**Kick-off: pneumatic rotary table, 180 degrees**

Builders of assembly and test machines need a compact air-driven table that turns a fixture half a turn and back. Their stations run two shifts at up to 20 swings a minute, and fitters reset the end positions with the load in place. We plan 5,000 a year.

**Performance**
- Swing 180 degrees, each end adjustable by 3 degrees either way.
- Torque 2.7 N m at 0.5 MPa and 5.45 N m at 1.0 MPa.
- Speed 90 to 450 degrees/s. Each end must absorb 0.805 J: 0.026 kg m² arriving at 450 degrees/s, or a 20 kg balanced disc of 0.15 kg m² at 185.
- Load face: 196 N radial, 363 N pressing, 197 N pulling, 5.3 N m tilting.
- Filtered air at 0.2 to 1.0 MPa, 0 to 60 °C, proof pressure 1.5 MPa.

**Room**
- Everything, moving parts included, within a 140 mm square centred on the table axis and 65 mm high.
- Nothing may stand above the load face, because fixtures overhang it.
- At most 1.6 kg, since some units ride on a slide.
- A clear hole of at least 10 mm through the axis for the fixture's tubes and wires.

**Must fit**
- Load face: eight M6 on a 48 mm circle, 32 H9 centring recess, 4 mm pin 24 mm from the axis, midway between two holes.
- Machine: two bolts 84 mm apart, M8 from above or M10 from below; 22 H9 centring recess.
- Two R1/8 fittings, both on one end face. The machine has the valve and exhaust throttles.
- The customer's 4 mm round magnetic switches, to read both ends.

We have turning, milling, grinding, gear cutting and assembly in house. Regular suppliers cover forgings, sheet metal, rubber and plastic mouldings, castings of all kinds, sintered parts, extrusions, springs, heat treatment, coatings and catalogue hardware.

---

**Turning air into torque around an open middle**

The hole through the axis rules out anything that needs the centre. A single vane would fit: in a drum of 25 mm radius on a hub of 12 mm radius, 2.7 N m at 0.5 MPa takes a vane about 22 mm long before friction. But it seals round the corners of a rectangle, and I don't trust that for two shifts a day. Round pistons with racks seal on plain bores.

One rack would need a bore of about 31 mm and push the shaft sideways with its whole thrust, 760 N at 1.0 MPa. Two racks on opposite sides make a couple, and their side forces cancel. I take two 22 mm bores and a pinion of module 0.8 with 22 teeth, so 8.8 mm pitch radius. Thrust is 0.5 × π × 22² / 4 = 190 N each, and 2 × 190 × 8.8 = 3.34 N m before friction. The target allows 19% loss. With 21 mm bores it would allow only 11%, and I expect friction to take 11 to 15%, so they could end at 2.6 N m.

The wider bores thin the walls, so the threads near them are kept short: 14 mm for the M10 and 7 mm for the screws in the body's top. That leaves 1.7 mm beside the mounting holes and under the retainer's screw holes, where 8 mm of thread would leave 0.7.

The bores lie 17 mm either side of the axis. Half a turn moves each rack 27.6 mm, and the widest setting, 186 degrees, 28.6 mm. Each piston is 70 mm long with a seal at both ends, so its toothed middle carries no pressure and the shaft needs no air seals.

At 1.0 MPa each flank carries 380 N over 8.8 mm of face. Line contact at the pitch point gives about 750 MPa; I allow 820 over the whole mesh. Both sets of teeth are therefore induction hardened: 42CrMo4 for the pinion, 420 stainless for the pistons, which live in damp air. Split acetal rings keep the steel off the aluminium bore and take the 138 N with which the teeth push each piston away (380 × tan 20°).

**Stopping the load without using the teeth**

Bumpers in the cylinder ends would be compact. But 6 mm of stroke at 55 mm radius is only 0.96 mm at the racks. Stopping 0.805 J in that distance means 840 N on average, all through the teeth. So an arm on the table's rim strikes a hydraulic absorber at each end, 55 mm from the axis. An absorber takes 0.805 J plus the drive's work, 122 N × 6 mm = 0.73 J, against its rating of 3.9 J. I estimate the peak force at 440 N.

The absorbers have M10 × 1 threads, so one turn moves the end by 1.04 degrees, and a slot and a lock nut can be reached from outside. At the widest setting the racks still have about 0.9 mm before a piston's shoulder meets the pinion. The pistons have no stops of their own, so no air may go on without arm, holder and absorbers.

The arm's head is round about the strike point, which keeps the contact the same as the arm turns. A 3 mm rod on that curve at 440 N gives roughly 700 MPa, so the arm is hardened steel. It is investment cast, because its deep head, thinner neck and blends would all have to be milled otherwise. The holder is a milled aluminium bar.

**One bearing that locates, one that floats**

The upper bearing is 35 × 47 × 7, the lower 15 × 24 × 5, with 35.5 mm between their middles. Full radial load and tilting moment together equal 196 N acting 27 mm above the load face. That puts 433 N on the upper bearing and 237 N on the lower. A blow on a stop can add 527 and 87 N, still below the 3.3 and 0.8 kN or so that catalogues let such bearings carry at rest. The upper one also takes all the axial load, 363 N at most, and four M4 screws at 0.6 N m hold its retainer down with about 3 kN.

The retainer clamps its outer ring and the table its inner ring. Both stand 0.25 mm clear of the part they screw to, so the screws always load the ring, even one 0.12 mm under width. Six M5 screws at 1.5 N m give about 9 kN; at a friction of 0.1 on an 18.3 mm radius that holds 16 N m, against 6.7 from the pistons. The pin only clocks the table. The pinion's tail slides in the lower bearing, so the two never pinch each other. A 12 mm hole runs through table and pinion.

**Both ports at one end**

Each port has to feed the near chamber on its own side and the far chamber on the other. Outside tubes would catch on fixtures. Instead a 3.2 mm passage runs along each side of the body, and two channels cast into the end cover lead across to the opposite bores. A flat plate shuts the channels, with a moulded seal round each. At 450 degrees/s both pistons draw 53 cm³/s, which is 17 m/s through the 2 mm port orifice.

The body is extruded 6063-T6, since one profile gives the bores, both passages and the switch grooves. At 5,000 a year the covers, with their pockets and channels, are worth die-casting tools. Static seals sit in milled recesses that set their squeeze at 22 to 23%. The thinnest wall behind them, 0.7 mm between a port gasket and a cover screw's thread, bends at about 14 MPa under proof pressure, against a yield strength of about 170 for this alloy. Table and retainer are turned from 6061-T6. Bearings, absorbers, piston seals, O-rings, magnets, plugs and screws are bought. The unit itself has no wiring; each piston carries a magnet for the customer's switches.

**Putting it together**

The lower bearing goes in first, then both pistons, each on a rod screwed and pegged to its end to hold depth and roll. The pinion slides between them with its upper bearing, and retainer and table follow. Then come the covers, arm, holder and absorbers. Both ends are set with the air off, turning the table by hand, and the leak test comes last, with the arm on its absorber. An absorber changes from outside. For deeper service the same threaded hole draws a piston out.

**Check against the brief**

- Torque: to be tested. I expect 2.85 to 2.95 N m at 0.5 MPa, at worst only 6% over, and on a guessed friction. 5.45 N m at 1.0 MPa needs 81% efficiency, where I expect 85 to 89%.
- Swing and setting: met, 174 to 186 degrees. Resetting under an overhanging fixture isn't shown: the lock nut's corners come within 0.9 mm of the load face's level, so the spanner's room has still to be drawn.
- Speed: to be tested, above all for smooth running at 90 degrees/s.
- Stopping energy: inside the absorber's rating, 1.54 J of 3.9. But the slow disc acts on it like 95 kg, which its maker must confirm. The 440 N peak is to be tested, and so is the holder's grip: its nearer screw must resist 508 N by friction. At 0.1 that takes 5.1 kN of clamp, and the tightening torque has yet to be set.
- Table loads: met by the sums above; stiffness to be tested.
- Room: met. The covers reach 63.5 mm from the axis, of 70 allowed, the absorber tails 62.9 at their outermost setting, the arm's sweep 61. Height is 57 mm of 65.
- Load face clear: met, by 0.5 mm over arm and holder.
- Mass: met, 1.45 kg of 1.6.
- Through hole: met, 12 mm for at least 10.
- Load face, base and port connections: met, with eight M6 on 48 mm, a 4 mm pin slot at 24 mm, 32 and 22 H9 recesses, M8/M10 holes 84 mm apart and two Rp1/8 ports on one end. Switch reading: to be tested.
- Air and temperature range, 1.5 MPa proof, two-shift duty: to be tested.

Weak spots I accept: the teeth have 0.08 mm of backlash, about half a degree in mid-swing. It vanishes at the ends, where air holds the arm on its stop. Without air the table is free. One hazard is not settled: the arm closes on the absorbers in the open, so the machine must guard it. Fitters resetting an end have their fingers beside it, so opening the guard must dump the air, and a slow-start valve must refill the unit, since exhaust throttles can't brake against an empty chamber. The brief names neither the guard nor the dump and slow-start valves, so its author must confirm them before release.



design.py (build123d, millimetres) builds the pieces and their assembly, and ends with product, the parts list, where each made piece names the folder of its shop programs. Its other words: bodies: what moves as one, the first standing still; joins: how the copies of a body hold; joints: a tree, each at 0 in the pose drawn; after: joints that move first; flexible: thin and springy; stops: copies that meet at the end of a range; couples: gears, screws, belts and cables; followers: pushed along until they touch; order: each copy with the way it comes from, and how far; show: about six seconds of the product at work; stands: false if it is held, hung or bolted down; mounted: what a wall, door or bench holds; edge: stands at a table's edge; carries: the load of its use; yearly: how many are made in a year; spec: the ratings, loads, sizes and flows of such a product; drives: what moves each axis; tools: tool points with their payload. Part 1 of 2:

FILE: design.py
"""Pneumatic rotary table, size 30: twin rack and pinion, 180 degrees, external shock absorbers.

The unit's frame: X along the body toward the port cover, Y toward the absorber holder,
Z from the base up the table axis. Covers and their seals have x across, y up and z out of the body.
"""
import math
from collections import namedtuple

from build123d import *


Thread = namedtuple("Thread", "d pitch drill")
M2, M4, M5, M6 = Thread(2, 0.4, 1.6), Thread(4, 0.7, 3.3), Thread(5, 0.8, 4.2), Thread(6, 1, 5)
M10, M10_FINE = Thread(10, 1.5, 8.6), Thread(10, 1, 9)
RP_1_8 = Thread(9.73, 0.907, 8.6)
DRILL_POINT = 140
LEAD = 0.3  # lead-in chamfer at threads, seats and spigots

# Body
BODY_L, BODY_W, BODY_H, BODY_CORNER = 103, 70, 40, 0.5
STRIP_W, STRIP_DEPTH = 27, 0.7
GROOVE_D, GROOVE_MOUTH, GROOVE_SPAN, GROOVE_PITCH = 4.3, 3.2, 65, 14  # for 4 mm round switches
TROUGH_W, TROUGH_DEPTH, TROUGH_R = 6, 2.5, 1.2
TOP_TROUGH_W, TOP_TROUGH_Z = 7, 33
BORE_D, BORE_Z = 22, 18.5
BORE_Y = 17  # leaves a wall beside the mounting holes
BORE_LEAD, BORE_LEAD_ANGLE = 0.4, 30  # eases the piston seals in
PORT_Y, PORT_Z = 25, 32
PASSAGE_D, PASSAGE_Y, PASSAGE_Z = 3.2, 26.5, 32.5  # air ways along the body
MOUNT_X, MOUNT_BORE_D, MOUNT_CHAMFER, TOP_HOLE_Y = 42, 14, 0.4, 18.5  # for ISO 4762 M8 from above, or M10 from below
MOUNT_BORE_DEPTH, MOUNT_THREAD, TOP_THREAD, TOP_DRILL = 8.5, 14, 7, 8.6  # short threads, which leave 1.7 mm to the bores
Slot = namedtuple("Slot", "width travel depth")
PIN_SLOT = Slot(4, 2, 4.5)  # 4 H9 slots for ISO 2338 pins
TOP_SLOT_R, TOP_SLOT_ANGLE, BASE_SLOT_R = 40, 225, 29
PILOT_D, PILOT_DEPTH = 22, 3  # 22 H9 centring recess
CAVITY_D, HEAD_ROOM_Z = 24.6, 35.2

# Bearings, ISO 15 series 68 with C3 clearance. The upper one is clamped on both rings; the lower one floats on the pinion's tail.
Bearing = namedtuple("Bearing", "bore outside width inner_land outer_land")
LOWER, UPPER = Bearing(15, 24, 5, 17.9, 21.1), Bearing(35, 47, 7, 38.6, 43.4)
UPPER_Z, OUTER_SHOULDER_D, INNER_SHOULDER_D = 37.5, 44, 37.6
JOURNAL_FIT, SEAT_FIT = 0.005, 0.01  # pressed: the upper journal is j5, the lower seat M7
TAIL_PLAY = 0.01  # the tail is g6 and the upper seat H7, so the pinion goes in and comes out by hand
SLIP_FIT = 0.02  # the table lifts off the upper ring and the pin by hand
CLAMP_GAP = 0.25  # under the retainer and the table's hub, so that their screws load rings of 7 +0/-0.12
COLLAR_GAP = 0.3  # above the lower ring, so that the bearings never pinch each other
LOWER_SEAT_D, TAIL_D, COLLAR_Z = LOWER.outside - SEAT_FIT, LOWER.bore - TAIL_PLAY, PILOT_DEPTH + LOWER.width + COLLAR_GAP
JOURNAL_D, HUB_D = UPPER.bore + JOURNAL_FIT, UPPER.bore - SLIP_FIT
SHIELD_SINK, SHIELD_GAP, RACE_R, RACE_DEPTH = 0.3, 0.05, 1.2, 0.4

# Screws: ISO 4762, but for the DIN 7984 low heads and the miniature pan heads
Screw = namedtuple("Screw", "thread length head_d head_h key")
TABLE_SCREW, HOLDER_SCREW = Screw(M5, 10, 8.5, 5, 4), Screw(M6, 16, 10, 6, 5)
COVER_SCREW, ARM_SCREW = Screw(M5, 16, 8.5, 5, 4), Screw(M5, 35, 8.5, 5, 4)
RETAINER_SCREW, PLATE_SCREW = Screw(M4, 10, 7, 2.8, 2.5), Screw(M2, 6, 3.5, 0.6, 1.8)
CLEAR_M2, CLEAR_M4, CLEAR_M5, CLEAR_M6 = 2.4, 4.3, 5.3, 6.4
HEAD_BORE_M2, HEAD_BORE_M4, HEAD_BORE_M5 = 4, 7.5, 9
FILL_SCREW, CROSS_W = Screw(M2, 3, 2.8, 0.9, 1.6), 0.5

# Covers
COVER_T, COVER_INSET, COVER_CORNER, COVER_EDGE, COVER_GROOVE_W = 12, 0.2, 1.2, 0.5, 4.5
OUTER_DRAFT, INNER_DRAFT, CHANNEL_DRAFT, CAST_STOCK = 1.5, 4, 6, 0.4
TOP_SCREW_AT, LOW_SCREW_AT, HEAD_SINK = (10.5, 34), (27, 5), 5.3
COVER_THREAD, COVER_DRILL = 10.6, 12.5
PORT_THREAD = 9.3  # less the tap's lead of 1.5 pitches, 7.9 is full thread, where ISO 7-1 asks 7.4
PORT_DRILL, ORIFICE_D = 10.7, 2
SIDE_PORT_BACK, SIDE_PORT_Z, SIDE_SEAT_Y, SIDE_SEAT_D, SIDE_THREAD = 6.5, 33.5, 34.4, 8.5, 7
PLUG_Y, PLUG_L, PLUG_KEY = 14.5, 7, 5
SIDE_PLUG, SIDE_WASHER_T, SIDE_CROSS_L, SIDE_CROSS_W, SIDE_CROSS_DEPTH = Screw(M5, 4, 7.8, 3.3, 7), 0.8, 4.6, 1, 2
CORE_DEPTH, CORE_W, CORE_R, CORE_ARC_R = 8, 3.2, 0.6, 9.4  # lightening pockets
CORE_ARCS = [(-120, 145), (93, 27)]  # start and sweep about each bore, clear of the port
CORE_TOP_W, CORE_FOOT_W, CORE_H, CORE_WALL, CORE_CORNER = 9, 18, 35, 1.2, 1.4
END_CORES = [(0, 35, 8, 3.4), (23.5, 14.2, 10, 7.4), (-12, 5.4, 17, 4), (12, 5.4, 17, 4)]  # x, y, width, height

# Static seals: each has a metal wall behind it all round, and one milled depth sets its squeeze
GASKET_CORD, GASKET_ROOM, RECESS_DEPTH = 1.6, 2, 1.25  # moulded cords, squeezed 22%, fill 80% of their room
PIP_D, PIP_H, PIPS = 2.3, 0.8, 8  # pips on a cord wedge between both walls, and keep it in place until it is covered
RECESS_R, RECESS_NECK_R, RECESS_BLEND, KEEPER_T, KEEPER_W = 13.6, 5.8, 2, 1.21, 1.9
O_RING_CORD, BORE_RING, PASSAGE_RING = 1.5, 23, 3.5
O_RING_DEPTH, O_RING_FIT = 1.15, 0.15  # squeezed 23%, and so much wider than their seats that they stay in them
BORE_SEAT_D, PASSAGE_SEAT_D = (bore + 2 * O_RING_CORD - O_RING_FIT for bore in (BORE_RING, PASSAGE_RING))

# Channel plate and its seal
POCKET_W, POCKET_H, POCKET_R, BOSS_R = 65, 36, 2.5, 3.6
PLATE_T = 4.2  # the plate is faced to +0/-0.03 and its pocket milled to +0.03/-0
PLATE_PLAY, PLATE_TIP_R = 0.15, 0.6
CHANNEL_W, CHANNEL_DEPTH, CHANNEL_KNEE_Y, CHANNEL_END_Y, CHANNEL_BEND = 3, 3.5, 20.5, 12.5, 6
CHANNEL_WALL, MIDDLE_RIB = 1, 1.5  # metal between a channel and its seal's groove, and between the two grooves
LOOP_W = CHANNEL_W + 2 * CHANNEL_WALL + GASKET_ROOM
CHANNEL_PITCH = LOOP_W + GASKET_ROOM + MIDDLE_RIB
TIE_X, TIE_D, TIE_ROOM = 8, 1, 1.6
PLATE_SCREW_SPAN, PLATE_SINK, PLATE_THREAD, PLATE_DRILL = 25, 1.2, 4, 5

# Pinion and rack pistons. The flanks bear up to 820 MPa at 1.0 MPa, so the teeth of both are induction hardened.
MODULE, TEETH, PRESSURE_ANGLE, BACKLASH = 0.8, 22, 20, 0.04
PITCH_R = MODULE * TEETH / 2
TIP_R, ROOT_R = PITCH_R + MODULE, PITCH_R - 1.25 * MODULE
SHAFT_BORE = 12  # for the load's tubes and wires
FACE_W, HEAD_Z, NECK_D, NECK_R = 8.8, 36, 15, 1.5  # the teeth end a hob's radius and more below the head
COLLAR_D, JOINT_Z = 17, 41.2
PIN_D, PIN_L, PIN_R, PIN_PILOT_D, PIN_FIT = 3, 8, 14, 2.8, 0.02  # ISO 2338
PISTON_D, PISTON_L, PISTON_CHAMFER, RACK_L, RACK_GAPS = 21.5, 70, 0.6, 45, 17
RACK_LINE = BORE_Y - PITCH_R
SEAL_AT, SEAL_GROOVE_D, SEAL_GROOVE_W = 31.25, 16, 2.5  # for a 22 x 16 compact piston seal
SEAL_D, SEAL_BORE, SEAL_W = 22.7, 15.7, 2.24  # free sizes, squeezed 14% when fitted
WEAR_AT, WEAR_GROOVE_D, WEAR_GROOVE_W, WEAR_D, WEAR_W, WEAR_SPLIT = 26.8, 19.5, 3.15, 21.8, 2.9, 1.2
SETTING_THREAD, SETTING_DRILL = 6, 8  # M4 for the rod that sets a piston's depth, and draws it out for service
SETTING_KEY_D, SETTING_KEY_R, SETTING_KEY_DEPTH = 3, 5, 3  # for that rod's peg, which holds the teeth square
MAGNET_D, MAGNET_BORE, MAGNET_T, POST_D, POST_H = 8, 3.2, 3, 3, 4.3
MAGNET_FLAT_L, MAGNET_FLAT_R = 18, 5.8  # the magnet stands free, since a pocket in this steel would halve its field
PUSH_RING_D, PUSH_RING_T, PUSH_RING_PRONGS, PUSH_RING_NOTCH = 7, 0.25, 4, 1
PUSH_RING_BORE = 2.8  # its prongs bend back and bite

# Bearing retainer
RETAINER_D, RETAINER_H = 67, 6.5
RETAINER_PCD, RETAINER_SINK = 57, 3
RETAINER_Z = BODY_H + CLAMP_GAP
INDEX_D, INDEX_DEPTH = 1.6, 0.4  # four index notches

# Table
TABLE_D, TABLE_T, TABLE_TOP, TABLE_CHAMFER = 65, 10, 57, 1.2
LOAD_PCD, LOAD_HOLES = 48, 8
CENTRING_D, CENTRING_DEPTH, CENTRING_CHAMFER = 32, 4.5, 0.8  # 32 H9 centring recess
WELL_D, WELL_Z, HUB_PCD, HUB_SCREWS, HUB_START = 30, 46.2, 21, 6, 30
TABLE_SLOT_R, TABLE_SLOT_ANGLE = 24, 202.5
SEAT_R, SEAT_W, SEAT_CHAMFER_L, SEAT_ANGLES = 29, 21.8, 19, (0, -90)
SEAT_THREAD, SEAT_DRILL = 11, 12.3
HUB_Z = JOINT_Z + CLAMP_GAP
HUB_SLOT = Slot(PIN_D + SLIP_FIT, 0.6, 3)  # radial, so that the pin only clocks the table and the hub alone centres it

# Arm
STRIKE_R, ARM_TIP, ARM_HEAD_D, ARM_W = 55, 59.5, 27, 21.2
ARM_TOP, ARM_HEAD_T, ARM_NECK_T, ARM_RAMP_R = 56.5, 14, 9.5, 47
ARM_BLEND, ARM_CORNER, ARM_RAMP_BLEND, ARM_EDGE = 5, 1.2, 1.5, 0.5
ARM_SCREW_Y, ARM_SCREW_Z = 6.5, 51
ARM_SINK = 5.2

# Holder and shock absorbers
HOLDER_L, HOLDER_H, HOLDER_OUT, HOLDER_T = 127, 16.5, 46, 19.5
HOLDER_CORNER, HOLDER_OUTER_CORNER, HOLDER_EDGE = 0.8, 0.5, 0.2
RELIEF_D = RETAINER_D + 0.5
LUG_R, LUG_H, LUG_FLANK, LUG_STEP_Y = 5, 10, 30, 24
LUG_ROOT = 2.5  # the cutter's radius at the lugs
ABSORBER_Z, ABSORBER_L, ABSORBER_END_D, NOSE_L, TAIL_L, TAIL_CHAMFER = 48, 46.5, 8.6, 2.5, 5, 0.5
TAIL_SLOT_W, TAIL_SLOT_DEPTH, FILL_D, FILL_DEPTH = 1.3, 1, 3, 1.5
ROD_D, STROKE, SEAM_Z, SEAM_DEPTH = 3, 6, 1.2, 0.15
GUIDE_L, DAMPER_D, DAMPER_L, ROD_PLAY = 12, 6, 3, 0.05
NUT_FLATS, NUT_T = 14, 4
NUT_CLOCK, TAIL_CLOCK = (27, 46), (38, 21)  # left, right

SWING, TRIM, POSE = 180, 3, 22.5  # each absorber sets its end by TRIM degrees either way
AXIS_HEIGHT = SIDE_SEAT_Y + SIDE_PLUG.head_h
RACK_PER_DEGREE = math.radians(PITCH_R)
RACK_SHIFT = (SWING / 2 - POSE) * RACK_PER_DEGREE

# Ratings, in MPa, N, N mm and degrees a second
RATED_PRESSURE, TOP_PRESSURE, RATED_TORQUE, TOP_TORQUE, TOP_SPEED = 0.5, 1, 2700, 5450, 450
RADIAL_LOAD, PRESSING_LOAD, PULLING_LOAD, TILTING_MOMENT = 196, 363, 197, 5300
# Each stop takes 0.805 J, so the throttles are set to suit the load: 0.026 kg m2 may arrive at 450 degrees a second,
# and the full payload as a disc of 0.15 kg m2 at 185.
STOP_FORCE = 440  # an estimate of the peak, while an absorber takes 0.805 J and the full thrust over its stroke

SIDES = (-1, 1)
UP, DOWN = (Align.CENTER, Align.CENTER, Align.MIN), (Align.CENTER, Align.CENTER, Align.MAX)


def pair(x, y):
    return [(side * x, y) for side in SIDES]


def polar(r, angle):
    return r * math.cos(math.radians(angle)), r * math.sin(math.radians(angle))


def circle_of(d, count, start=0):
    return [polar(d / 2, start + 360 * k / count) for k in range(count)]


def tan(angle):
    return math.tan(math.radians(angle))


BORES, PORTS, PLUGS = pair(BORE_Y, BORE_Z), pair(PORT_Y, PORT_Z), pair(PLUG_Y, BORE_Z)
PASSAGES, NECKS = pair(PASSAGE_Y, PASSAGE_Z), pair((PORT_Y + PASSAGE_Y) / 2, (PORT_Z + PASSAGE_Z) / 2)
GROOVES = [at for side in SIDES for at in pair(GROOVE_SPAN / 2, BORE_Z + side * GROOVE_PITCH / 2)]
TOP_SCREWS, LOW_SCREWS = pair(*TOP_SCREW_AT), pair(*LOW_SCREW_AT)
COVER_SCREWS = TOP_SCREWS + LOW_SCREWS
MOUNTS, LUGS = pair(MOUNT_X, 0), pair(MOUNT_X, TOP_HOLE_Y)
LUG_TANGENT = Vector(LUGS[1]) + Vector(polar(LUG_R, 180 + LUG_FLANK))
LUG_FOOT_X = LUG_TANGENT.X - (HOLDER_OUT - HOLDER_T - LUG_TANGENT.Y) * tan(LUG_FLANK)
TOP_HOLES = LUGS + pair(MOUNT_X, -TOP_HOLE_Y)
RETAINER_SCREWS, TABLE_SCREWS = circle_of(RETAINER_PCD, 4, 45), circle_of(HUB_PCD, HUB_SCREWS, HUB_START)
PLATE_SCREWS = [(0, BORE_Z + side * PLATE_SCREW_SPAN / 2) for side in SIDES]
# Each channel leads from one passage across to the other side's bore.
CHANNELS = [[(side * PASSAGE_Y, PASSAGE_Z), (side * CHANNEL_KNEE_Y, level), (-side * CHANNEL_END_Y, level)]
            for side in SIDES for level in [BORE_Z + side * CHANNEL_PITCH / 2]]
TIES, TIE_L = pair(TIE_X, BORE_Z), CHANNEL_PITCH - LOOP_W
AIR_HOLES = [at for start, _, end in CHANNELS for at in (start, end)]


def tapped_hole(thread, depth, drilled=0, pointed=True):
    """A chamfered thread at each current location; a blind one has its tap drill's hole below it."""
    CounterSinkHole(thread.d / 2, thread.d / 2 + LEAD, depth, 90)
    if drilled:
        Hole(thread.drill / 2, drilled)
    if drilled and pointed:
        point = thread.drill / 2 / tan(DRILL_POINT / 2)
        with Locations((0, 0, -drilled)):
            Cone(0, thread.drill / 2, point, align=DOWN, mode=Mode.SUBTRACT)


def half_section(corners):
    """Half the section of a round piece, from (diameter, height) or (diameter, height, chamfer)."""
    with BuildSketch(Plane.XZ) as section:
        with BuildLine():
            Polyline([(d / 2, z) for d, z, *_ in corners], close=True)
        make_face()
        for d, z, *size in corners:
            if size:
                chamfer(section.vertices().sort_by_distance((d / 2, z, 0))[0], size[0])
    return section.sketch


def sharp_corners(sketch):
    """The vertices at which an outline is not tangent."""
    found = []
    for vertex in sketch.vertices():
        at = Vector(vertex)
        a, b = [edge % end for edge in sketch.edges() for end in (0, 1) if (edge @ end - at).length < 1e-4]
        if abs(a.dot(b)) < 0.999:
            found.append(vertex)
    return found


def level_edges(part, z):
    return part.edges().filter_by(Plane.XY).filter_by_position(Axis.Z, z - 0.01, z + 0.01)


def pin_slot(face, r, angle, size=PIN_SLOT):
    """Sinks a chamfered radial slot into the current part."""
    for width, depth, taper in ((size.width, size.depth, 0), (size.width + 2 * LEAD, LEAD, 45)):
        with BuildSketch(face) as slot, Locations(polar(r, angle)):
            SlotCenterToCenter(size.travel, width, rotation=angle)
        extrude(slot.sketch, -depth, taper=taper, mode=Mode.SUBTRACT)


def switch_notches(width):
    """Opens the four switch grooves to the sides of the current sketch."""
    for y, z in GROOVES:
        SlotCenterPoint((math.copysign(BODY_W / 2, y), z), (y, z), width, mode=Mode.SUBTRACT)


def body_section(stock=0):
    """The extruded profile; stock lies on the base, the top pads and the bores."""
    with BuildSketch() as section:
        with Locations((0, BODY_H / 2)):
            Rectangle(BODY_W, BODY_H + 2 * stock)
        chamfer(section.vertices(), BODY_CORNER + stock)
        with Locations((0, BODY_H)):
            Trapezoid(STRIP_W + 4 * STRIP_DEPTH, 2 * STRIP_DEPTH, 45, rotation=180, mode=Mode.SUBTRACT)
        for z, width in ((BORE_Z, TROUGH_W), (TOP_TROUGH_Z, TOP_TROUGH_W)):
            with Locations(pair(BODY_W / 2, z)):
                RectangleRounded(2 * TROUGH_DEPTH, width, TROUGH_R, mode=Mode.SUBTRACT)
        with Locations(GROOVES):
            Circle(GROOVE_D / 2, mode=Mode.SUBTRACT)
        switch_notches(GROOVE_MOUTH)
        with Locations(BORES):
            Circle(BORE_D / 2 - stock, mode=Mode.SUBTRACT)
        with Locations(PASSAGES):
            Circle(PASSAGE_D / 2, mode=Mode.SUBTRACT)
    return section.sketch


def keyhole(inset=0):
    """The gasket recess round one bore (at the origin) and its port and passage (on +x)."""
    reach = math.dist(BORES[1], NECKS[1])
    with BuildSketch() as outline:
        Circle(RECESS_R - inset)
        SlotCenterPoint((reach / 2, 0), (reach, 0), 2 * (RECESS_NECK_R - inset))
        fillet(sharp_corners(outline), RECESS_BLEND + inset)
    return outline.sketch


def make_body():
    seat_top = PILOT_DEPTH + LOWER.width
    with BuildPart() as body:
        extrude(Plane.YZ * body_section(), BODY_L / 2, both=True)
        revolve(half_section([
            (0, 0), (PILOT_D + 2 * LEAD, 0), (PILOT_D, LEAD), (PILOT_D, PILOT_DEPTH),
            (LOWER_SEAT_D, PILOT_DEPTH), (LOWER_SEAT_D, seat_top), (CAVITY_D, seat_top + LEAD),
            (CAVITY_D, HEAD_ROOM_Z), (OUTER_SHOULDER_D, HEAD_ROOM_Z), (OUTER_SHOULDER_D, UPPER_Z),
            (UPPER.outside, UPPER_Z), (UPPER.outside, BODY_H - LEAD), (UPPER.outside + 2 * LEAD, BODY_H), (0, BODY_H),
        ]), Axis.Z, mode=Mode.SUBTRACT)
        with Locations(Plane.XY.offset(BODY_H)):
            with Locations(MOUNTS):
                CounterBoreHole(M10.drill / 2, MOUNT_BORE_D / 2, MOUNT_BORE_DEPTH, BODY_H)
            with Locations(TOP_HOLES):
                tapped_hole(M6, TOP_THREAD, TOP_DRILL, pointed=False)
            with Locations(RETAINER_SCREWS):
                tapped_hole(M4, TOP_THREAD, TOP_DRILL)
        with Locations(Plane.XY.offset(BODY_H - STRIP_DEPTH)), Locations(MOUNTS):
            Cone(MOUNT_BORE_D / 2, MOUNT_BORE_D / 2 + MOUNT_CHAMFER, MOUNT_CHAMFER, align=DOWN, mode=Mode.SUBTRACT)
        with Locations(Rot(180, 0, 0)), Locations(MOUNTS):
            tapped_hole(M10, MOUNT_THREAD)
        pin_slot(Plane.XY.offset(BODY_H), TOP_SLOT_R, TOP_SLOT_ANGLE)
        pin_slot(-Plane.XY, BASE_SLOT_R, 180)
        with Locations(PORT_END, FAR_END), Locations(COVER_SCREWS):
            tapped_hole(M5, COVER_THREAD, COVER_DRILL)
        for place in KEYHOLES:
            extrude(PORT_END * place * keyhole(), -RECESS_DEPTH, mode=Mode.SUBTRACT)
        for holes, seat in ((BORES, BORE_SEAT_D), (PASSAGES, PASSAGE_SEAT_D)):
            with Locations(FAR_END), Locations(holes):
                Hole(seat / 2, O_RING_DEPTH)
        with Locations(PORT_END * Pos(0, 0, -RECESS_DEPTH), FAR_END * Pos(0, 0, -O_RING_DEPTH)), Locations(BORES):
            Cone(BORE_D / 2, BORE_D / 2 + BORE_LEAD, BORE_LEAD / tan(BORE_LEAD_ANGLE), align=DOWN, mode=Mode.SUBTRACT)
    return body.part


def cored_hole(d, depth):
    """A tapered cast lead for a hole of diameter d at each current location."""
    mouth = d / 2 - CAST_STOCK
    Cone(mouth - depth * tan(INNER_DRAFT), mouth, depth, align=DOWN, mode=Mode.SUBTRACT)


def cover_blank():
    """What both die castings share; stock lies on the face toward the body."""
    with BuildPart() as blank:
        with BuildSketch(Plane.XY.offset(-CAST_STOCK)):
            with Locations((0, BODY_H / 2)):
                RectangleRounded(BODY_W - 2 * COVER_INSET, BODY_H - 2 * COVER_INSET, COVER_CORNER)
            switch_notches(COVER_GROOVE_W)
        extrude(amount=COVER_T + CAST_STOCK, taper=OUTER_DRAFT)
        _, upright, outer = blank.edges().group_by(Axis.Z, tol_digits=1)
        fillet(outer + upright.filter_by_position(Axis.Y, BORE_Z - GROOVE_PITCH, BORE_Z + GROOVE_PITCH), COVER_EDGE)
        with BuildSketch(Plane.XY.offset(COVER_T)):
            for x, y in LOW_SCREWS:
                SlotCenterPoint((x, 0), (x, y), HEAD_BORE_M5 + 2 * HEAD_SINK * tan(OUTER_DRAFT))
        extrude(amount=-HEAD_SINK, taper=OUTER_DRAFT, mode=Mode.SUBTRACT)
        with Locations(Plane.XY.offset(COVER_T)), Locations(TOP_SCREWS):
            cored_hole(HEAD_BORE_M5, HEAD_SINK - CAST_STOCK)
        fillet(level_edges(blank, COVER_T - HEAD_SINK + CAST_STOCK), CORE_R)
    return blank.part


def face_and_drill_cover():
    split(bisect_by=Plane.XY, keep=Keep.TOP)
    with Locations(Plane.XY.offset(COVER_T)):
        with Locations(TOP_SCREWS):
            CounterBoreHole(CLEAR_M5 / 2, HEAD_BORE_M5 / 2, HEAD_SINK, COVER_T)
        with Locations(LOW_SCREWS):
            Hole(CLEAR_M5 / 2, COVER_T)


def port_cover_casting():
    with BuildPart() as casting:
        add(cover_blank())
        with BuildSketch(Plane.XY.offset(-CAST_STOCK)) as cores:
            with Locations((0, (BODY_H - CORE_H) / 2)):
                Rectangle(CORE_TOP_W, CORE_H, align=(Align.CENTER, Align.MIN))
                Rectangle(CORE_FOOT_W, CORE_H / 2, align=(Align.CENTER, Align.MIN))
            with Locations(BORES):
                Circle(RECESS_R + CORE_WALL, mode=Mode.SUBTRACT)
            fillet(sharp_corners(cores), CORE_CORNER)
            for side, centre in zip(SIDES, BORES):
                for start, span in CORE_ARCS:
                    with BuildLine(mode=Mode.PRIVATE):
                        arc = CenterArc(centre, CORE_ARC_R, 90 + side * (start - 90), side * span)
                    SlotArc(arc, CORE_W)
        extrude(amount=CORE_DEPTH, taper=INNER_DRAFT, mode=Mode.SUBTRACT)
        fillet(level_edges(casting, CORE_DEPTH - CAST_STOCK), CORE_R)
        with Locations(Plane.XY.offset(COVER_T)):
            with Locations(PORTS + PLUGS):
                cored_hole(RP_1_8.drill, PORT_DRILL - CAST_STOCK)
    return casting.part


def make_port_cover():
    with BuildPart() as cover:
        add(port_cover_casting())
        face_and_drill_cover()
        with Locations(Plane.XY.offset(COVER_T)):
            with Locations(PORTS):
                tapped_hole(RP_1_8, PORT_THREAD, PORT_DRILL, pointed=False)
                Hole(ORIFICE_D / 2, COVER_T)
            with Locations(PLUGS):
                tapped_hole(RP_1_8, PORT_THREAD, COVER_T, pointed=False)
        with Locations(SIDE_PORTS):
            Cylinder(SIDE_SEAT_D / 2, SIDE_WASHER_T, align=UP, mode=Mode.SUBTRACT)
            tapped_hole(M5, SIDE_THREAD, SIDE_SEAT_Y - PORT_Y, pointed=False)
    return cover.part


def pocket_outline(inset=0):
    """The end cover's pocket, which passes round the four screw bosses."""
    boss = BOSS_R + inset
    with BuildSketch() as outline:
        with Locations((0, BODY_H / 2)):
            Rectangle(POCKET_W - 2 * inset, POCKET_H - 2 * inset)
        for x, y in TOP_SCREWS:
            SlotCenterPoint((x, BODY_H), (x, y), 2 * boss, mode=Mode.SUBTRACT)
        x, y = LOW_SCREW_AT
        with Locations(pair(BODY_W / 2, 0)):
            RectangleRounded(2 * (BODY_W / 2 - x + boss), 2 * (y + boss), boss, mode=Mode.SUBTRACT)
        fillet(sharp_corners(outline), POCKET_R - inset)
    return outline.sketch


def channel_bands(width):
    with BuildSketch() as bands:
        for way in CHANNELS:
            with BuildLine(mode=Mode.PRIVATE) as middle:
                FilletPolyline(way, radius=CHANNEL_BEND)
            SlotArc(middle.wire(), width)
    return bands.sketch


def end_cover_casting():
    with BuildPart() as pocket:
        extrude(Pos(0, 0, -CAST_STOCK) * pocket_outline(CAST_STOCK), PLATE_T, taper=INNER_DRAFT)
        fillet(pocket.edges().group_by(Axis.Z)[-1], CORE_R)
    with BuildPart() as casting:
        add(cover_blank())
        add(pocket.part, mode=Mode.SUBTRACT)
        with BuildSketch(Plane.XY.offset(PLATE_T - CAST_STOCK)):
            add(channel_bands(CHANNEL_W))
            for x, y, w, h in END_CORES:
                with Locations((x, y)):
                    RectangleRounded(w, h, CORE_W / 2)
        extrude(amount=CHANNEL_DEPTH + CAST_STOCK, taper=CHANNEL_DRAFT, mode=Mode.SUBTRACT)
        fillet(level_edges(casting, PLATE_T + CHANNEL_DEPTH), CORE_R)
    return casting.part


def make_end_cover():
    """Each channel has a wall up to the plate, and outside that wall a closed groove of its own for the seal."""
    with BuildPart() as cover:
        add(end_cover_casting())
        face_and_drill_cover()
        extrude(pocket_outline(), PLATE_T, mode=Mode.SUBTRACT)
        with BuildSketch(Plane.XY.offset(PLATE_T)):
            add(channel_bands(LOOP_W + GASKET_ROOM))
            add(channel_bands(LOOP_W - GASKET_ROOM), mode=Mode.SUBTRACT)
            with Locations(TIES):
                Rectangle(TIE_ROOM, TIE_L)
        extrude(amount=RECESS_DEPTH, mode=Mode.SUBTRACT)
        with Locations([Pos(x, y, PLATE_T) * Rot(180, 0, 0) for x, y in PLATE_SCREWS]):
            tapped_hole(M2, PLATE_THREAD, PLATE_DRILL)
    return cover.part


def plate_outline():
    with BuildSketch() as outline:
        add(pocket_outline(PLATE_PLAY))
        switch_notches(COVER_GROOVE_W)
        fillet(sharp_corners(outline), PLATE_TIP_R)
    return outline.sketch


def make_channel_plate():
    """Shuts the end cover's channels, and opens each to one passage and one bore."""
    with BuildPart() as plate:
        extrude(plate_outline(), PLATE_T)
        with Locations(AIR_HOLES):
            Hole(CHANNEL_W / 2)
        with Locations(PLATE_SCREWS), Locations(Rot(180, 0, 0)):
            CounterBoreHole(CLEAR_M2 / 2, HEAD_BORE_M2 / 2, PLATE_SINK, PLATE_T)
    return plate.part


def cord_loop(path):
    """Adds a closed sealing cord, with its pips, to the current part."""
    with BuildSketch(Plane(path @ 0, x_dir=(0, 0, 1), z_dir=path % 0)) as cord:
        Circle(GASKET_CORD / 2)
    sweep(cord.sketch, path)
    with Locations([path @ ((k + 0.5) / PIPS) for k in range(PIPS)]):
        Cylinder(PIP_D / 2, PIP_H)


def make_plate_seal():
    """One loop round each channel; two thin ties make them one piece."""
    with BuildPart() as seal:
        for path in channel_bands(LOOP_W).wires():
            cord_loop(path)
        with Locations(TIES):
            Cylinder(TIE_D / 2, TIE_L, rotation=(90, 0, 0))
    return seal.part


def make_port_gasket():
    with BuildPart() as gasket:
        cord_loop(keyhole(GASKET_ROOM / 2).wire())
    return gasket.part


def make_o_ring(bore):
    with BuildPart() as ring:
        Torus((bore + O_RING_CORD) / 2, O_RING_CORD / 2)
    return ring.part


def make_seal_retainer():
    """Keeps the port gasket out of the bore; its window leads the air from the port to the chamber."""
    with BuildPart() as keeper:
        extrude(keyhole(GASKET_ROOM), KEEPER_T)
        extrude(keyhole(GASKET_ROOM + KEEPER_W), KEEPER_T, mode=Mode.SUBTRACT)
    return keeper.part


def make_piston():
    """Along X, with the rack's teeth toward +Z, the magnet's post on its back and the setting holes in its +X end."""
    pitch, crest = math.pi * MODULE, RACK_LINE + MODULE
    gap = pitch / 2 + BACKLASH + 2 * MODULE * tan(PRESSURE_ANGLE)
    with BuildPart() as piston:
        Cylinder(PISTON_D / 2, PISTON_L, rotation=(0, 90, 0))
        chamfer(piston.edges().filter_by(GeomType.CIRCLE), PISTON_CHAMFER)
        with BuildSketch():
            for at, d, w in ((SEAL_AT, SEAL_GROOVE_D, SEAL_GROOVE_W), (WEAR_AT, WEAR_GROOVE_D, WEAR_GROOVE_W)):
                with Locations(pair(at, d / 2)):
                    Rectangle(w, PISTON_D - d, align=(Align.CENTER, Align.MIN))
        revolve(axis=Axis.X, mode=Mode.SUBTRACT)
        with Locations((0, 0, crest)):
            Box(RACK_L, PISTON_D, PISTON_D, align=UP, mode=Mode.SUBTRACT)
        with BuildSketch(Plane.XZ):
            with Locations((0, crest)), GridLocations(pitch, 0, RACK_GAPS, 1):
                Trapezoid(gap, TIP_R - ROOT_R, 90 - PRESSURE_ANGLE, rotation=180, align=(Align.CENTER, Align.MIN))
        extrude(amount=PISTON_D / 2, both=True, mode=Mode.SUBTRACT)
        with Locations((0, 0, -MAGNET_FLAT_R)):
            Box(MAGNET_FLAT_L, PISTON_D, PISTON_D, align=DOWN, mode=Mode.SUBTRACT)
            Cylinder(POST_D / 2, POST_H, align=DOWN)
        chamfer(level_edges(piston, -MAGNET_FLAT_R - POST_H), LEAD)
        with Locations(Plane.YZ.offset(PISTON_L / 2)):
            tapped_hole(M4, SETTING_THREAD, SETTING_DRILL)
            with Locations((0, SETTING_KEY_R)):
                CounterSinkHole(SETTING_KEY_D / 2, SETTING_KEY_D / 2 + LEAD, SETTING_KEY_DEPTH, 90)
    return piston.part


def make_wear_ring():
    with BuildPart() as ring:
        with BuildSketch():
            Circle(WEAR_D / 2)
            Circle(WEAR_GROOVE_D / 2, mode=Mode.SUBTRACT)
            Rectangle(WEAR_SPLIT, WEAR_D, align=(Align.CENTER, Align.MIN), mode=Mode.SUBTRACT)
        extrude(amount=WEAR_W / 2, both=True)
    return ring.part


def make_piston_seal():
    with BuildPart() as seal:
        with BuildSketch(Plane.XZ), Locations(((SEAL_D + SEAL_BORE) / 4, 0)):
            Ellipse((SEAL_D - SEAL_BORE) / 4, SEAL_W / 2)
        revolve(axis=Axis.Z)
    return seal.part


def make_magnet():
    with BuildPart() as magnet:
        Cylinder(MAGNET_D / 2, MAGNET_T, align=UP)
        Hole(MAGNET_BORE / 2)
        chamfer(magnet.edges().filter_by(GeomType.CIRCLE), LEAD / 2)
    return magnet.part


def make_push_ring():
    with BuildPart() as ring:
        with BuildSketch():
            Circle(PUSH_RING_D / 2)
            Circle(PUSH_RING_BORE / 2, mode=Mode.SUBTRACT)
            with PolarLocations(POST_D / 2, PUSH_RING_PRONGS):
                Circle(PUSH_RING_NOTCH / 2, mode=Mode.SUBTRACT)
        extrude(amount=PUSH_RING_T)
    return ring.part


def tooth_gap():
    """One involute gap of the pinion, about +x."""
    base = PITCH_R * math.cos(math.radians(PRESSURE_ANGLE))

    def involute(r):
        angle = math.acos(base / r)
        return math.tan(angle) - angle

    def half(r):
        return math.degrees((math.pi * MODULE / 2 + BACKLASH) / (2 * PITCH_R) + involute(r) - involute(PITCH_R))

    radii = [base + (TIP_R + MODULE / 8 - base) * (k / 6) ** 2 for k in range(7)]
    with BuildSketch() as gap:
        with BuildLine():
            right, left = [Spline([polar(r, side * half(r)) for r in radii]) for side in SIDES]
            Polyline(right @ 0, polar(ROOT_R, -half(base)), polar(ROOT_R, half(base)), left @ 0)
            Line(right @ 1, left @ 1)
        make_face()
    return gap.sketch


def make_pinion():
    low, high = BORE_Z - FACE_W / 2, BORE_Z + FACE_W / 2
    with BuildPart() as pinion:
        revolve(half_section([
            (SHAFT_BORE, PILOT_DEPTH, LEAD), (TAIL_D, PILOT_DEPTH, LEAD), (TAIL_D, COLLAR_Z), (COLLAR_D, COLLAR_Z),
            (COLLAR_D, low - (TIP_R - COLLAR_D / 2)), (2 * TIP_R, low), (2 * TIP_R, HEAD_Z),
            (INNER_SHOULDER_D, HEAD_Z), (INNER_SHOULDER_D, UPPER_Z), (JOURNAL_D, UPPER_Z),
            (JOURNAL_D, JOINT_Z, LEAD), (SHAFT_BORE, JOINT_Z, LEAD),
        ]), Axis.Z)
        with BuildSketch(Plane.XZ), Locations((NECK_D / 2, high)):
            RectangleRounded(TIP_R, HEAD_Z - high, NECK_R, align=(Align.MIN, Align.MIN))
        revolve(axis=Axis.Z, mode=Mode.SUBTRACT)
        with BuildSketch(Plane.XY.offset(COLLAR_Z)):
            gap = tooth_gap()
            with PolarLocations(0, TEETH, start_angle=180 / TEETH):
                add(gap)
        extrude(amount=high + NECK_R - COLLAR_Z, mode=Mode.SUBTRACT)
        with Locations(Plane.XY.offset(JOINT_Z)):
            with Locations(TABLE_SCREWS):
                tapped_hole(M5, JOINT_Z - HEAD_Z + NECK_R)
            with Locations((PIN_R, 0)):
                CounterSinkHole((PIN_D - PIN_FIT) / 2, PIN_D / 2 + LEAD, JOINT_Z - HEAD_Z, 90)
    return pinion.part


def make_bearing_retainer():
    top, lip = BODY_H + RETAINER_H, UPPER_Z + UPPER.width
    with BuildPart() as retainer:
        revolve(half_section([
            (UPPER.outside, RETAINER_Z, LEAD), (RETAINER_D, RETAINER_Z, LEAD), (RETAINER_D, top, LEAD),
            (OUTER_SHOULDER_D, top), (OUTER_SHOULDER_D, lip), (UPPER.outside, lip),
        ]), Axis.Z)
        with Locations(Plane.XY.offset(top)):
            with Locations(RETAINER_SCREWS):
                CounterBoreHole(CLEAR_M4 / 2, HEAD_BORE_M4 / 2, RETAINER_SINK, RETAINER_H)
            with PolarLocations((RETAINER_D + INDEX_D) / 2 - INDEX_DEPTH, 4):
                Hole(INDEX_D / 2, RETAINER_H)
    return retainer.part


def make_table():
    """The arm's seat lies on +X."""
    under, shoulder = TABLE_TOP - TABLE_T, UPPER_Z + UPPER.width
    with BuildPart() as table:
        revolve(half_section([
            (SHAFT_BORE, HUB_Z), (HUB_D, HUB_Z, LEAD), (HUB_D, shoulder), (INNER_SHOULDER_D, shoulder),
            (INNER_SHOULDER_D, under), (TABLE_D, under, LEAD), (TABLE_D, TABLE_TOP, TABLE_CHAMFER),
            (CENTRING_D, TABLE_TOP, CENTRING_CHAMFER), (CENTRING_D, TABLE_TOP - CENTRING_DEPTH),
            (WELL_D, TABLE_TOP - CENTRING_DEPTH, LEAD), (WELL_D, WELL_Z), (SHAFT_BORE, WELL_Z, LEAD),
        ]), Axis.Z)
        with Locations(Plane.XY.offset(TABLE_TOP)), PolarLocations(LOAD_PCD / 2, LOAD_HOLES):
            tapped_hole(M6, TABLE_T)
        pin_slot(Plane.XY.offset(TABLE_TOP), TABLE_SLOT_R, TABLE_SLOT_ANGLE)
        with Locations(Plane.XY.offset(WELL_Z)), Locations(TABLE_SCREWS):
            Hole(CLEAR_M5 / 2, WELL_Z - HUB_Z)
        pin_slot(-Plane.XY.offset(HUB_Z), PIN_R, 0, HUB_SLOT)
        with Locations([Rot(0, 0, angle) * Plane.YZ.offset(SEAT_R).location for angle in SEAT_ANGLES]):
            with Locations((0, TABLE_TOP - TABLE_T / 2)):
                Box(SEAT_W, TABLE_T, TABLE_T, align=UP, mode=Mode.SUBTRACT)
            with Locations(Pos(0, TABLE_TOP - LEAD) * Rot(-45, 0, 0)):
                Box(SEAT_CHAMFER_L, TABLE_T, TABLE_T, align=UP, mode=Mode.SUBTRACT)
            with Locations(pair(ARM_SCREW_Y, ARM_SCREW_Z)):
                tapped_hole(M5, SEAT_THREAD, SEAT_DRILL)
    return table.part


def arm_casting(stock=0):
    """Along +X from its seat; stock lies on the root."""
    neck, foot = ARM_TOP - ARM_NECK_T, ARM_TOP - ARM_HEAD_T
    with BuildPart() as casting:
        with BuildSketch(Plane.XY.offset(foot)) as plan:
            with Locations((STRIKE_R, 0)):
                Circle(ARM_HEAD_D / 2)
                Rectangle(STRIKE_R - SEAT_R + stock, ARM_W, align=(Align.MAX, Align.CENTER))
            split(bisect_by=Plane.YZ.offset(ARM_TIP), keep=Keep.BOTTOM)
            fillet(plan.vertices().group_by(Axis.X)[1], ARM_BLEND)
            fillet(plan.vertices().group_by(Axis.X)[-1], ARM_CORNER)
        extrude(amount=ARM_HEAD_T)
        with BuildSketch(Plane.XZ) as step:
            toe = ARM_RAMP_R + neck - foot
            Polygon((0, 0), (ARM_TIP, 0), (ARM_TIP, foot), (toe, foot), (ARM_RAMP_R, neck), (0, neck), align=None)
            fillet(step.vertices().filter_by_position(Axis.X, ARM_RAMP_R, toe), ARM_RAMP_BLEND)
        extrude(amount=ARM_HEAD_D, both=True, mode=Mode.SUBTRACT)
        rims = casting.edges().filter_by(Axis.Z, reverse=True).filter_by(Axis.Y, reverse=True)
        fillet(rims + casting.edges().filter_by(Axis.Y).group_by(Axis.X)[-1], ARM_EDGE)
    return casting.part


def make_arm():
    with BuildPart() as arm:
        add(arm_casting())
        with Locations(Plane.YZ.offset(ARM_TIP)), Locations(pair(ARM_SCREW_Y, ARM_SCREW_Z)):
            CounterBoreHole(CLEAR_M5 / 2, HEAD_BORE_M5 / 2, ARM_SINK, ARM_TIP - SEAT_R)
    return arm.part


def holder_plan(root_radius=LUG_ROOT):
    inner = HOLDER_OUT - HOLDER_T
    with BuildSketch() as plan:
        with BuildLine():
            Polyline(LUG_TANGENT, (LUG_FOOT_X, inner), (0, inner), (0, HOLDER_OUT), (HOLDER_L / 2, HOLDER_OUT),
                     (HOLDER_L / 2, inner), (MOUNT_X + LUG_R, inner), (MOUNT_X + LUG_R, TOP_HOLE_Y))
            RadiusArc((MOUNT_X + LUG_R, TOP_HOLE_Y), LUG_TANGENT, LUG_R)
        make_face()
        mirror(about=Plane.YZ)
        fillet([v for v in sharp_corners(plan) if abs(v.X) < STRIKE_R], root_radius)
        fillet([v for v in sharp_corners(plan) if v.Y < BODY_W / 2], HOLDER_CORNER)
        fillet(sharp_corners(plan), HOLDER_OUTER_CORNER)
        Circle(RELIEF_D / 2, mode=Mode.SUBTRACT)
    return plan.sketch


def make_holder():
    with BuildPart() as holder:
        extrude(Plane.XY.offset(BODY_H) * holder_plan(), HOLDER_H, dir=(0, 0, 1))
        chamfer(holder.edges().group_by(Axis.Z)[-1], HOLDER_EDGE)
        with Locations((0, 0, BODY_H + LUG_H)):
            Box(HOLDER_L, 2 * LUG_STEP_Y, HOLDER_H, align=UP, mode=Mode.SUBTRACT)
            with Locations(LUGS):
                Hole(CLEAR_M6 / 2, LUG_H)
        with Locations([place * Pos(0, 0, HOLDER_OUT) for place in ABSORBERS]):
            tapped_hole(M10_FINE, HOLDER_T)
    return holder.part


def make_absorber():
    """M10 x 1 hydraulic shock absorber; its nose, on z = 0, is the arm's stop."""
    flank, tail = (M10_FINE.d - ABSORBER_END_D) / 2, ABSORBER_L - TAIL_L
    guide, chamber, bottom = ROD_D + ROD_PLAY, DAMPER_D + ROD_PLAY, GUIDE_L + DAMPER_L + STROKE
    with BuildPart() as absorber:
        revolve(half_section([
            (guide, 0), (ABSORBER_END_D, 0, LEAD), (ABSORBER_END_D, NOSE_L), (M10_FINE.d, NOSE_L + flank),
            (M10_FINE.d, tail - flank), (ABSORBER_END_D, tail), (ABSORBER_END_D, ABSORBER_L, TAIL_CHAMFER),
            (FILL_D, ABSORBER_L, TAIL_CHAMFER), (FILL_D, ABSORBER_L - FILL_DEPTH), (0, ABSORBER_L - FILL_DEPTH),
            (0, bottom), (chamber, bottom), (chamber, GUIDE_L), (guide, GUIDE_L),
        ]), Axis.Z)
        with Locations((0, 0, SEAM_Z)):
            Torus(ABSORBER_END_D / 2, SEAM_DEPTH, mode=Mode.SUBTRACT)
        with Locations((0, 0, ABSORBER_L)):
            Box(M10_FINE.d, TAIL_SLOT_W, TAIL_SLOT_DEPTH, align=DOWN, mode=Mode.SUBTRACT)
            Hole(M2.d / 2, TAIL_L)
    return absorber.part


def make_absorber_rod():
    with BuildPart() as rod:
        revolve(half_section([
            (0, -STROKE), (ROD_D, -STROKE, LEAD), (ROD_D, GUIDE_L), (DAMPER_D, GUIDE_L),
            (DAMPER_D, GUIDE_L + DAMPER_L), (0, GUIDE_L + DAMPER_L),
        ]), Axis.Z)
    return rod.part


def hexagon(flats, low, high):
    """A hexagon with its corners turned off at both faces."""
    face, rim = flats - LEAD, flats / math.cos(math.radians(30)) + LEAD
    drop = (rim - face) / 2 * tan(30)
    with BuildPart() as blank:
        with BuildSketch(Plane.XY.offset(low)):
            RegularPolygon(flats / 2, 6, major_radius=False)
        extrude(amount=high - low)
        revolve(half_section([
            (0, low), (face, low), (rim, low + drop), (rim, high - drop), (face, high), (0, high),
        ]), Axis.Z, mode=Mode.INTERSECT)
    return blank.part


def make_lock_nut():
    with BuildPart() as nut:
        add(hexagon(NUT_FLATS, 0, NUT_T))
        with Locations((0, 0, NUT_T)):
            tapped_hole(M10_FINE, NUT_T)
    return nut.part


def key_socket(top, key, depth):
    with BuildSketch(Plane.XY.offset(top)) as socket:
        RegularPolygon(key / 2, 6, major_radius=False)
    extrude(socket.sketch, -depth, mode=Mode.SUBTRACT)
    with Locations((0, 0, top)):
        Cone(0, 0.6 * key, 0.6 * key * tan(30), align=DOWN, mode=Mode.SUBTRACT)


def screw_blank(size):
    d = size.thread.d
    revolve(half_section([
        (0, -size.length), (d, -size.length, d / 10), (d, 0), (size.head_d, 0),
        (size.head_d, size.head_h, size.head_d / 20), (0, size.head_h),
    ]), Axis.Z)


def make_cap_screw(size):
    with BuildPart() as screw:
        screw_blank(size)
        key_socket(size.head_h, size.key, 0.55 * size.head_h)
    return screw.part


def make_cross_screw(size):
    with BuildPart() as screw:
        screw_blank(size)
        with Locations((0, 0, size.head_h)), PolarLocations(0, 2, angular_range=180):
            Box(size.key, CROSS_W, CROSS_W, align=DOWN, mode=Mode.SUBTRACT)
    return screw.part


def make_taper_plug():
    with BuildPart() as plug:
        Cylinder(RP_1_8.d / 2, PLUG_L, align=DOWN)
        chamfer(plug.edges().filter_by(GeomType.CIRCLE), 2 * LEAD)
        key_socket(0, PLUG_KEY, PLUG_L / 2)
    return plug.part


def make_side_plug():
    """M5 port plug with its captive sealing washer."""
    with BuildPart() as plug:
        revolve(half_section([
            (0, -SIDE_PLUG.length), (M5.d, -SIDE_PLUG.length, LEAD), (M5.d, 0), (SIDE_PLUG.head_d, 0),
            (SIDE_PLUG.head_d, SIDE_WASHER_T), (0, SIDE_WASHER_T),
        ]), Axis.Z)
        add(hexagon(SIDE_PLUG.key, SIDE_WASHER_T, SIDE_PLUG.head_h))
        with Locations((0, 0, SIDE_PLUG.head_h)):
            Box(TAIL_SLOT_W, SIDE_PLUG.head_d, TAIL_SLOT_DEPTH, align=DOWN, mode=Mode.SUBTRACT)
        with BuildSketch(Plane.XZ, Plane.YZ), Locations((0, SIDE_PLUG.head_h)):
            Trapezoid(SIDE_CROSS_L, SIDE_CROSS_DEPTH, 60, rotation=180, align=(Align.CENTER, Align.MIN))
        extrude(amount=SIDE_CROSS_W / 2, both=True, mode=Mode.SUBTRACT)
    return plug.part


def make_pin():
    with BuildPart() as pin:
        Cylinder(PIN_D / 2, PIN_L, align=UP)
        chamfer(pin.edges().filter_by(GeomType.CIRCLE), LEAD)
    return pin.part


def raceway(size, r, mode):
    with Locations((0, 0, size.width / 2)):
        Torus(size.inner_land / 2 + RACE_R - RACE_DEPTH, r, mode=mode)

def make_inner_ring(size):
    with BuildPart() as ring:
        revolve(half_section([
            (size.bore, 0, LEAD), (size.inner_land, 0), (size.inner_land, size.width), (size.bore, size.width, LEAD),
        ]), Axis.Z)
        raceway(size, RACE_R, Mode.SUBTRACT)
    return ring.part


def make_outer_ring(size):
    lip = size.inner_land + 2 * SHIELD_GAP
    with BuildPart() as ring:
        revolve(half_section([
            (lip, SHIELD_SINK), (size.outer_land, SHIELD_SINK), (size.outer_land, 0), (size.outside, 0, LEAD),
            (size.outside, size.width, LEAD), (size.outer_land, size.width),
            (size.outer_land, size.width - SHIELD_SINK), (lip, size.width - SHIELD_SINK),
        ]), Axis.Z)
        raceway(size, RACE_R - SHIELD_GAP, Mode.ADD)
    return ring.part


# Places, in the unit's frame or a cover's
PORT_END = Plane.YZ.offset(BODY_L / 2).location
FAR_END = Rot(0, 0, 180) * PORT_END
KEYHOLES = [Pos(bx, by) * Rot(0, 0, math.degrees(math.atan2(py - by, px - bx))) for (bx, by), (px, py) in zip(BORES, NECKS)]
SIDE_PORTS = [Pos(side * SIDE_SEAT_Y, SIDE_PORT_Z, COVER_T - SIDE_PORT_BACK) * Rot(0, side * 90, 0) for side in SIDES]
ABSORBERS = [Pos(side * STRIKE_R, 0, ABSORBER_Z) * Rot(-90, 0, 0) for side in SIDES]
UNIT = Pos(0, 0, AXIS_HEIGHT) * Rot(90, 0, 0)

if __name__ == "__main__":
    rotor = UNIT * Rot(0, 0, 180 + POSE)
    port_end, far_end = UNIT * PORT_END, UNIT * FAR_END
    racks = [UNIT * Rot(0, 0, turn) * Pos(RACK_SHIFT, BORE_Y, BORE_Z) * Rot(90, 0, 0) for turn in (0, 180)]
    noses = [UNIT * place * Pos(0, 0, ARM_HEAD_D / 2) for place in ABSORBERS]
    magnet_z = -MAGNET_FLAT_R - MAGNET_T

    piston, piston_seal, wear_ring = make_piston(), make_piston_seal(), make_wear_ring()
    magnet, push_ring = make_magnet(), make_push_ring()
    port_gasket, seal_retainer = make_port_gasket(), make_seal_retainer()
    bore_ring, passage_ring = make_o_ring(BORE_RING), make_o_ring(PASSAGE_RING)
    taper_plug, side_plug = make_taper_plug(), make_side_plug()
    absorber, absorber_rod, lock_nut = make_absorber(), make_absorber_rod(), make_lock_nut()
    cover_screw, table_screw, arm_screw = map(make_cap_screw, (COVER_SCREW, TABLE_SCREW, ARM_SCREW))
    holder_screw, retainer_screw = map(make_cap_screw, (HOLDER_SCREW, RETAINER_SCREW))
    plate_screw, fill_screw = map(make_cross_screw, (PLATE_SCREW, FILL_SCREW))

    assembly = Compound(children=[
        UNIT * make_body(),  # Body-1
        UNIT * Pos(0, 0, PILOT_DEPTH) * make_outer_ring(LOWER),  # Lower bearing outer ring-1
        rotor * Pos(0, 0, PILOT_DEPTH) * make_inner_ring(LOWER),  # Lower bearing inner ring-1
        *[rack * piston for rack in racks],  # Rack piston
        *[rack * Pos(side * SEAL_AT, 0, 0) * Rot(0, 90, 0) * piston_seal for rack in racks for side in SIDES],  # Piston seal
        *[rack * Pos(side * WEAR_AT, 0, 0) * Rot(0, 90, 0) * wear_ring for rack in racks for side in SIDES],  # Wear ring
        *[rack * Pos(0, 0, magnet_z) * magnet for rack in racks],  # Magnet
        *[rack * Pos(0, 0, magnet_z - PUSH_RING_T) * push_ring for rack in racks],  # Push ring
        rotor * make_pinion(),  # Pinion-1
        rotor * Pos(PIN_R, 0, HEAD_Z) * make_pin(),  # Parallel pin-1
        UNIT * Pos(0, 0, UPPER_Z) * make_outer_ring(UPPER),  # Upper bearing outer ring-1
        rotor * Pos(0, 0, UPPER_Z) * make_inner_ring(UPPER),  # Upper bearing inner ring-1
        UNIT * make_bearing_retainer(),  # Bearing retainer-1
        *[UNIT * Pos(x, y, BODY_H + RETAINER_H - RETAINER_SINK) * retainer_screw for x, y in RETAINER_SCREWS],  # Retainer screw
        rotor * make_table(),  # Table-1
        *[rotor * Pos(x, y, WELL_Z) * table_screw for x, y in TABLE_SCREWS],  # Table screw
        rotor * make_arm(),  # Arm-1
        *[rotor * Pos(ARM_TIP - ARM_SINK, side * ARM_SCREW_Y, ARM_SCREW_Z) * Rot(0, 90, 0) * arm_screw for side in SIDES],  # Arm screw
        far_end * make_end_cover(),  # End cover-1
        far_end * Pos(0, 0, PLATE_T + RECESS_DEPTH / 2) * make_plate_seal(),  # Plate seal-1
        far_end * make_channel_plate(),  # Channel plate-1
        *[far_end * Pos(x, y, PLATE_SINK) * Rot(180, 0, 0) * plate_screw for x, y in PLATE_SCREWS],  # Plate screw
        *[far_end * Pos(x, y, -O_RING_DEPTH / 2) * bore_ring for x, y in BORES],  # Bore O-ring
        *[far_end * Pos(x, y, -O_RING_DEPTH / 2) * passage_ring for x, y in PASSAGES],  # Passage O-ring
        port_end * make_port_cover(),  # Port cover-1
        *[port_end * place * Pos(0, 0, -RECESS_DEPTH / 2) * port_gasket for place in KEYHOLES],  # Port gasket
        *[port_end * place * Pos(0, 0, -RECESS_DEPTH) * seal_retainer for place in KEYHOLES],  # Seal retainer
        *[port_end * Pos(x, y, COVER_T) * taper_plug for x, y in PLUGS],  # Taper plug
        *[port_end * place * side_plug for place in SIDE_PORTS],  # Side plug
        *[end * Pos(x, y, COVER_T - HEAD_SINK) * cover_screw for end in (far_end, port_end) for x, y in COVER_SCREWS],  # Cover screw
        UNIT * make_holder(),  # Holder-1
        *[UNIT * Pos(x, y, BODY_H + LUG_H) * holder_screw for x, y in LUGS],  # Holder screw
        *[nose * Rot(0, 0, turn) * absorber for nose, turn in zip(noses, TAIL_CLOCK)],  # Shock absorber
        *[nose * absorber_rod for nose in noses],  # Absorber rod
        *[nose * Pos(0, 0, ABSORBER_L - FILL_DEPTH) * fill_screw for nose in noses],  # Absorber fill screw
        *[UNIT * place * Pos(0, 0, HOLDER_OUT) * Rot(0, 0, turn) * lock_nut for place, turn in zip(ABSORBERS, NUT_CLOCK)],  # Lock nut
    ])


def spot(x, y, z):
    """A point of the unit, as it is mounted."""
    return [x, -z, AXIS_HEIGHT + y]


def copies(name, *numbers):
    return [f"{name}-{n}" for n in numbers]


def put(names, way, travel):
    return {"put": names, "from": way, "travel": travel}


def male(thread, start, end):
    return [{"male": True, "d": thread.d, "pitch": thread.pitch, "from": [0, 0, start], "to": [0, 0, end]}]


FRONT, BACK, LEFT, RIGHT, ABOVE, BELOW = [0, -1, 0], [0, 1, 0], [-1, 0, 0], [1, 0, 0], [0, 0, 1], [0, 0, -1]
ARM_WAY = [-math.cos(math.radians(POSE)), 0, -math.sin(math.radians(POSE))]
ENDS = [-POSE - TRIM, SWING - POSE + TRIM]
RACK_ENDS = [angle * RACK_PER_DEGREE for angle in ENDS]
RACK_AS_SET = [angle * RACK_PER_DEGREE for angle in (-POSE, SWING - POSE)]
RATED_THRUST, TOP_THRUST = (round(p * math.pi * BORE_D ** 2 / 4) for p in (RATED_PRESSURE, TOP_PRESSURE))
TRIM_TURN = 360 * polar(STRIKE_R, TRIM)[1] / M10_FINE.pitch
STOPS = [(1, "left", -STRIKE_R), (2, "right", STRIKE_R)]
BACKED_OFF = {f"{side} setting": TRIM_TURN for _, side, _ in STOPS}
ABSORBER = "hydraulic shock absorber M10x1, 6 mm stroke, 3.9 J, with return spring"
LOWER_BEARING, UPPER_BEARING = ({"bought": f"deep-groove ball bearing {name}", "material": "bearing steel 100Cr6", "finish": "steel"}
                                for name in ("6802ZZ C3 15x24x5", "6807ZZ C3 35x47x7"))


def piston_group(n, back, first, second):
    return {"group": f"piston {n}", "steps": [
        {"put": copies("Rack piston", n)},
        put(copies("Magnet", n), back, 12), put(copies("Push ring", n), back, 12),
        put(copies("Wear ring", 2 * n - 1), first, 15), put(copies("Wear ring", 2 * n), second, 15),
        put(copies("Piston seal", 2 * n - 1), first, 10), put(copies("Piston seal", 2 * n), second, 10),
    ]}


def stop_joints(n, side, x):
    """The nut is run back, the absorber screwed in or out by its slot, and the nut tightened on the holder again."""
    line = {"at": spot(x, HOLDER_OUT, ABSORBER_Z), "axis": ABOVE}
    screw = {**line, "type": "screw", "pitch": M10_FINE.pitch, "holds_by": [f"Lock nut-{n}", "Holder-1"]}
    return [
        {"name": f"{side} setting", **screw, "on": "frame", "moves": f"{side} absorber", "range": [-TRIM_TURN, TRIM_TURN],
         "after": {f"{side} lock": TRIM_TURN}},
        {"name": f"{side} lock", **screw, "on": f"{side} absorber", "moves": f"{side} nut", "range": [0, TRIM_TURN]},
        {"name": f"{side} rod", **line, "type": "slide", "on": f"{side} absorber", "moves": f"{side} rod", "range": [0, STROKE]},
    ]


# Supply: air at 0.2 to 1.0 MPa on two ports for R1/8 fittings, from the host machine's five-port valve, exhaust throttles,
# dump valve and slow-start valve.
# The arm closes on the absorbers in the open, so the host also supplies the guard. Opening it must trip the dump valve, and
# the slow-start valve must refill the unit, since exhaust throttles can't brake against an empty chamber.
# The unit has no electric part, so no rails, boards or cables; the magnets serve optional switches in the grooves.
product = {
    "name": "Pneumatic rotary table, size 30, 180 degrees, with external shock absorbers",
    "yearly": 5000,
    "pieces": {
        "Body": {"folder": "body", "material": "aluminium 6063-T6", "finish": "anodised aluminium"},
        "Port cover": {"folder": "port_cover", "material": "aluminium A380", "finish": "#777674 paint"},
        "End cover": {"folder": "end_cover", "material": "aluminium A380", "finish": "#777674 paint"},
        "Channel plate": {"folder": "channel_plate", "material": "aluminium 5052-H32", "finish": "aluminium"},
        "Plate seal": {"folder": "plate_seal", "material": "rubber NBR", "finish": "black rubber"},
        "Port gasket": {"folder": "port_gasket", "material": "rubber NBR", "finish": "black rubber"},
        "Seal retainer": {"folder": "seal_retainer", "material": "aluminium 5052-H32", "finish": "aluminium"},
        "Rack piston": {"folder": "rack_piston", "material": "stainless steel 420", "finish": "stainless steel"},
        "Wear ring": {"folder": "wear_ring", "material": "acetal (POM)", "finish": "white plastic", "flexible": True},
        "Pinion": {"folder": "pinion", "material": "alloy steel 42CrMo4", "finish": "blackened steel"},
        "Bearing retainer": {"folder": "bearing_retainer", "material": "aluminium 6061-T6", "finish": "anodised aluminium"},
        "Table": {"folder": "table", "material": "aluminium 6061-T6", "finish": "anodised aluminium"},
        "Arm": {"folder": "arm", "material": "alloy steel 42CrMo4", "finish": "nickel"},
        "Holder": {"folder": "holder", "material": "aluminium 6061-T6", "finish": "anodised aluminium",
                   "threads": [{"male": False, "d": M10_FINE.d, "pitch": M10_FINE.pitch, "from": [side * STRIKE_R, HOLDER_OUT, ABSORBER_Z],
                                "to": [side * STRIKE_R, HOLDER_OUT - HOLDER_T, ABSORBER_Z]} for side in SIDES]},
        "Lower bearing outer ring": {**LOWER_BEARING, "grams": 4.5},
        "Lower bearing inner ring": {**LOWER_BEARING, "grams": 2.5},
        "Upper bearing outer ring": {**UPPER_BEARING, "grams": 18},
        "Upper bearing inner ring": {**UPPER_BEARING, "grams": 11},
        "Bore O-ring": {"bought": f"ORING {BORE_RING}x{O_RING_CORD}", "material": "rubber NBR"},
        "Passage O-ring": {"bought": f"ORING {PASSAGE_RING}x{O_RING_CORD}", "material": "rubber NBR"},
        "Piston seal": {"bought": "compact pneumatic piston seal NBR 22x16x2.24", "material": "rubber NBR", "finish": "black rubber"},
        "Magnet": {"bought": "neodymium ring magnet N35 8x3.2x3, magnetised through its thickness", "finish": "nickel", "grams": 1},
        "Push ring": {"bought": "self-locking push-on retaining ring for a 3 mm shaft", "material": "stainless spring steel 301",
                      "finish": "stainless steel", "flexible": True},
        "Parallel pin": {"bought": "ISO2338 3x8"},
        "Table screw": {"bought": "ISO4762 M5x10", "finish": "stainless steel"},
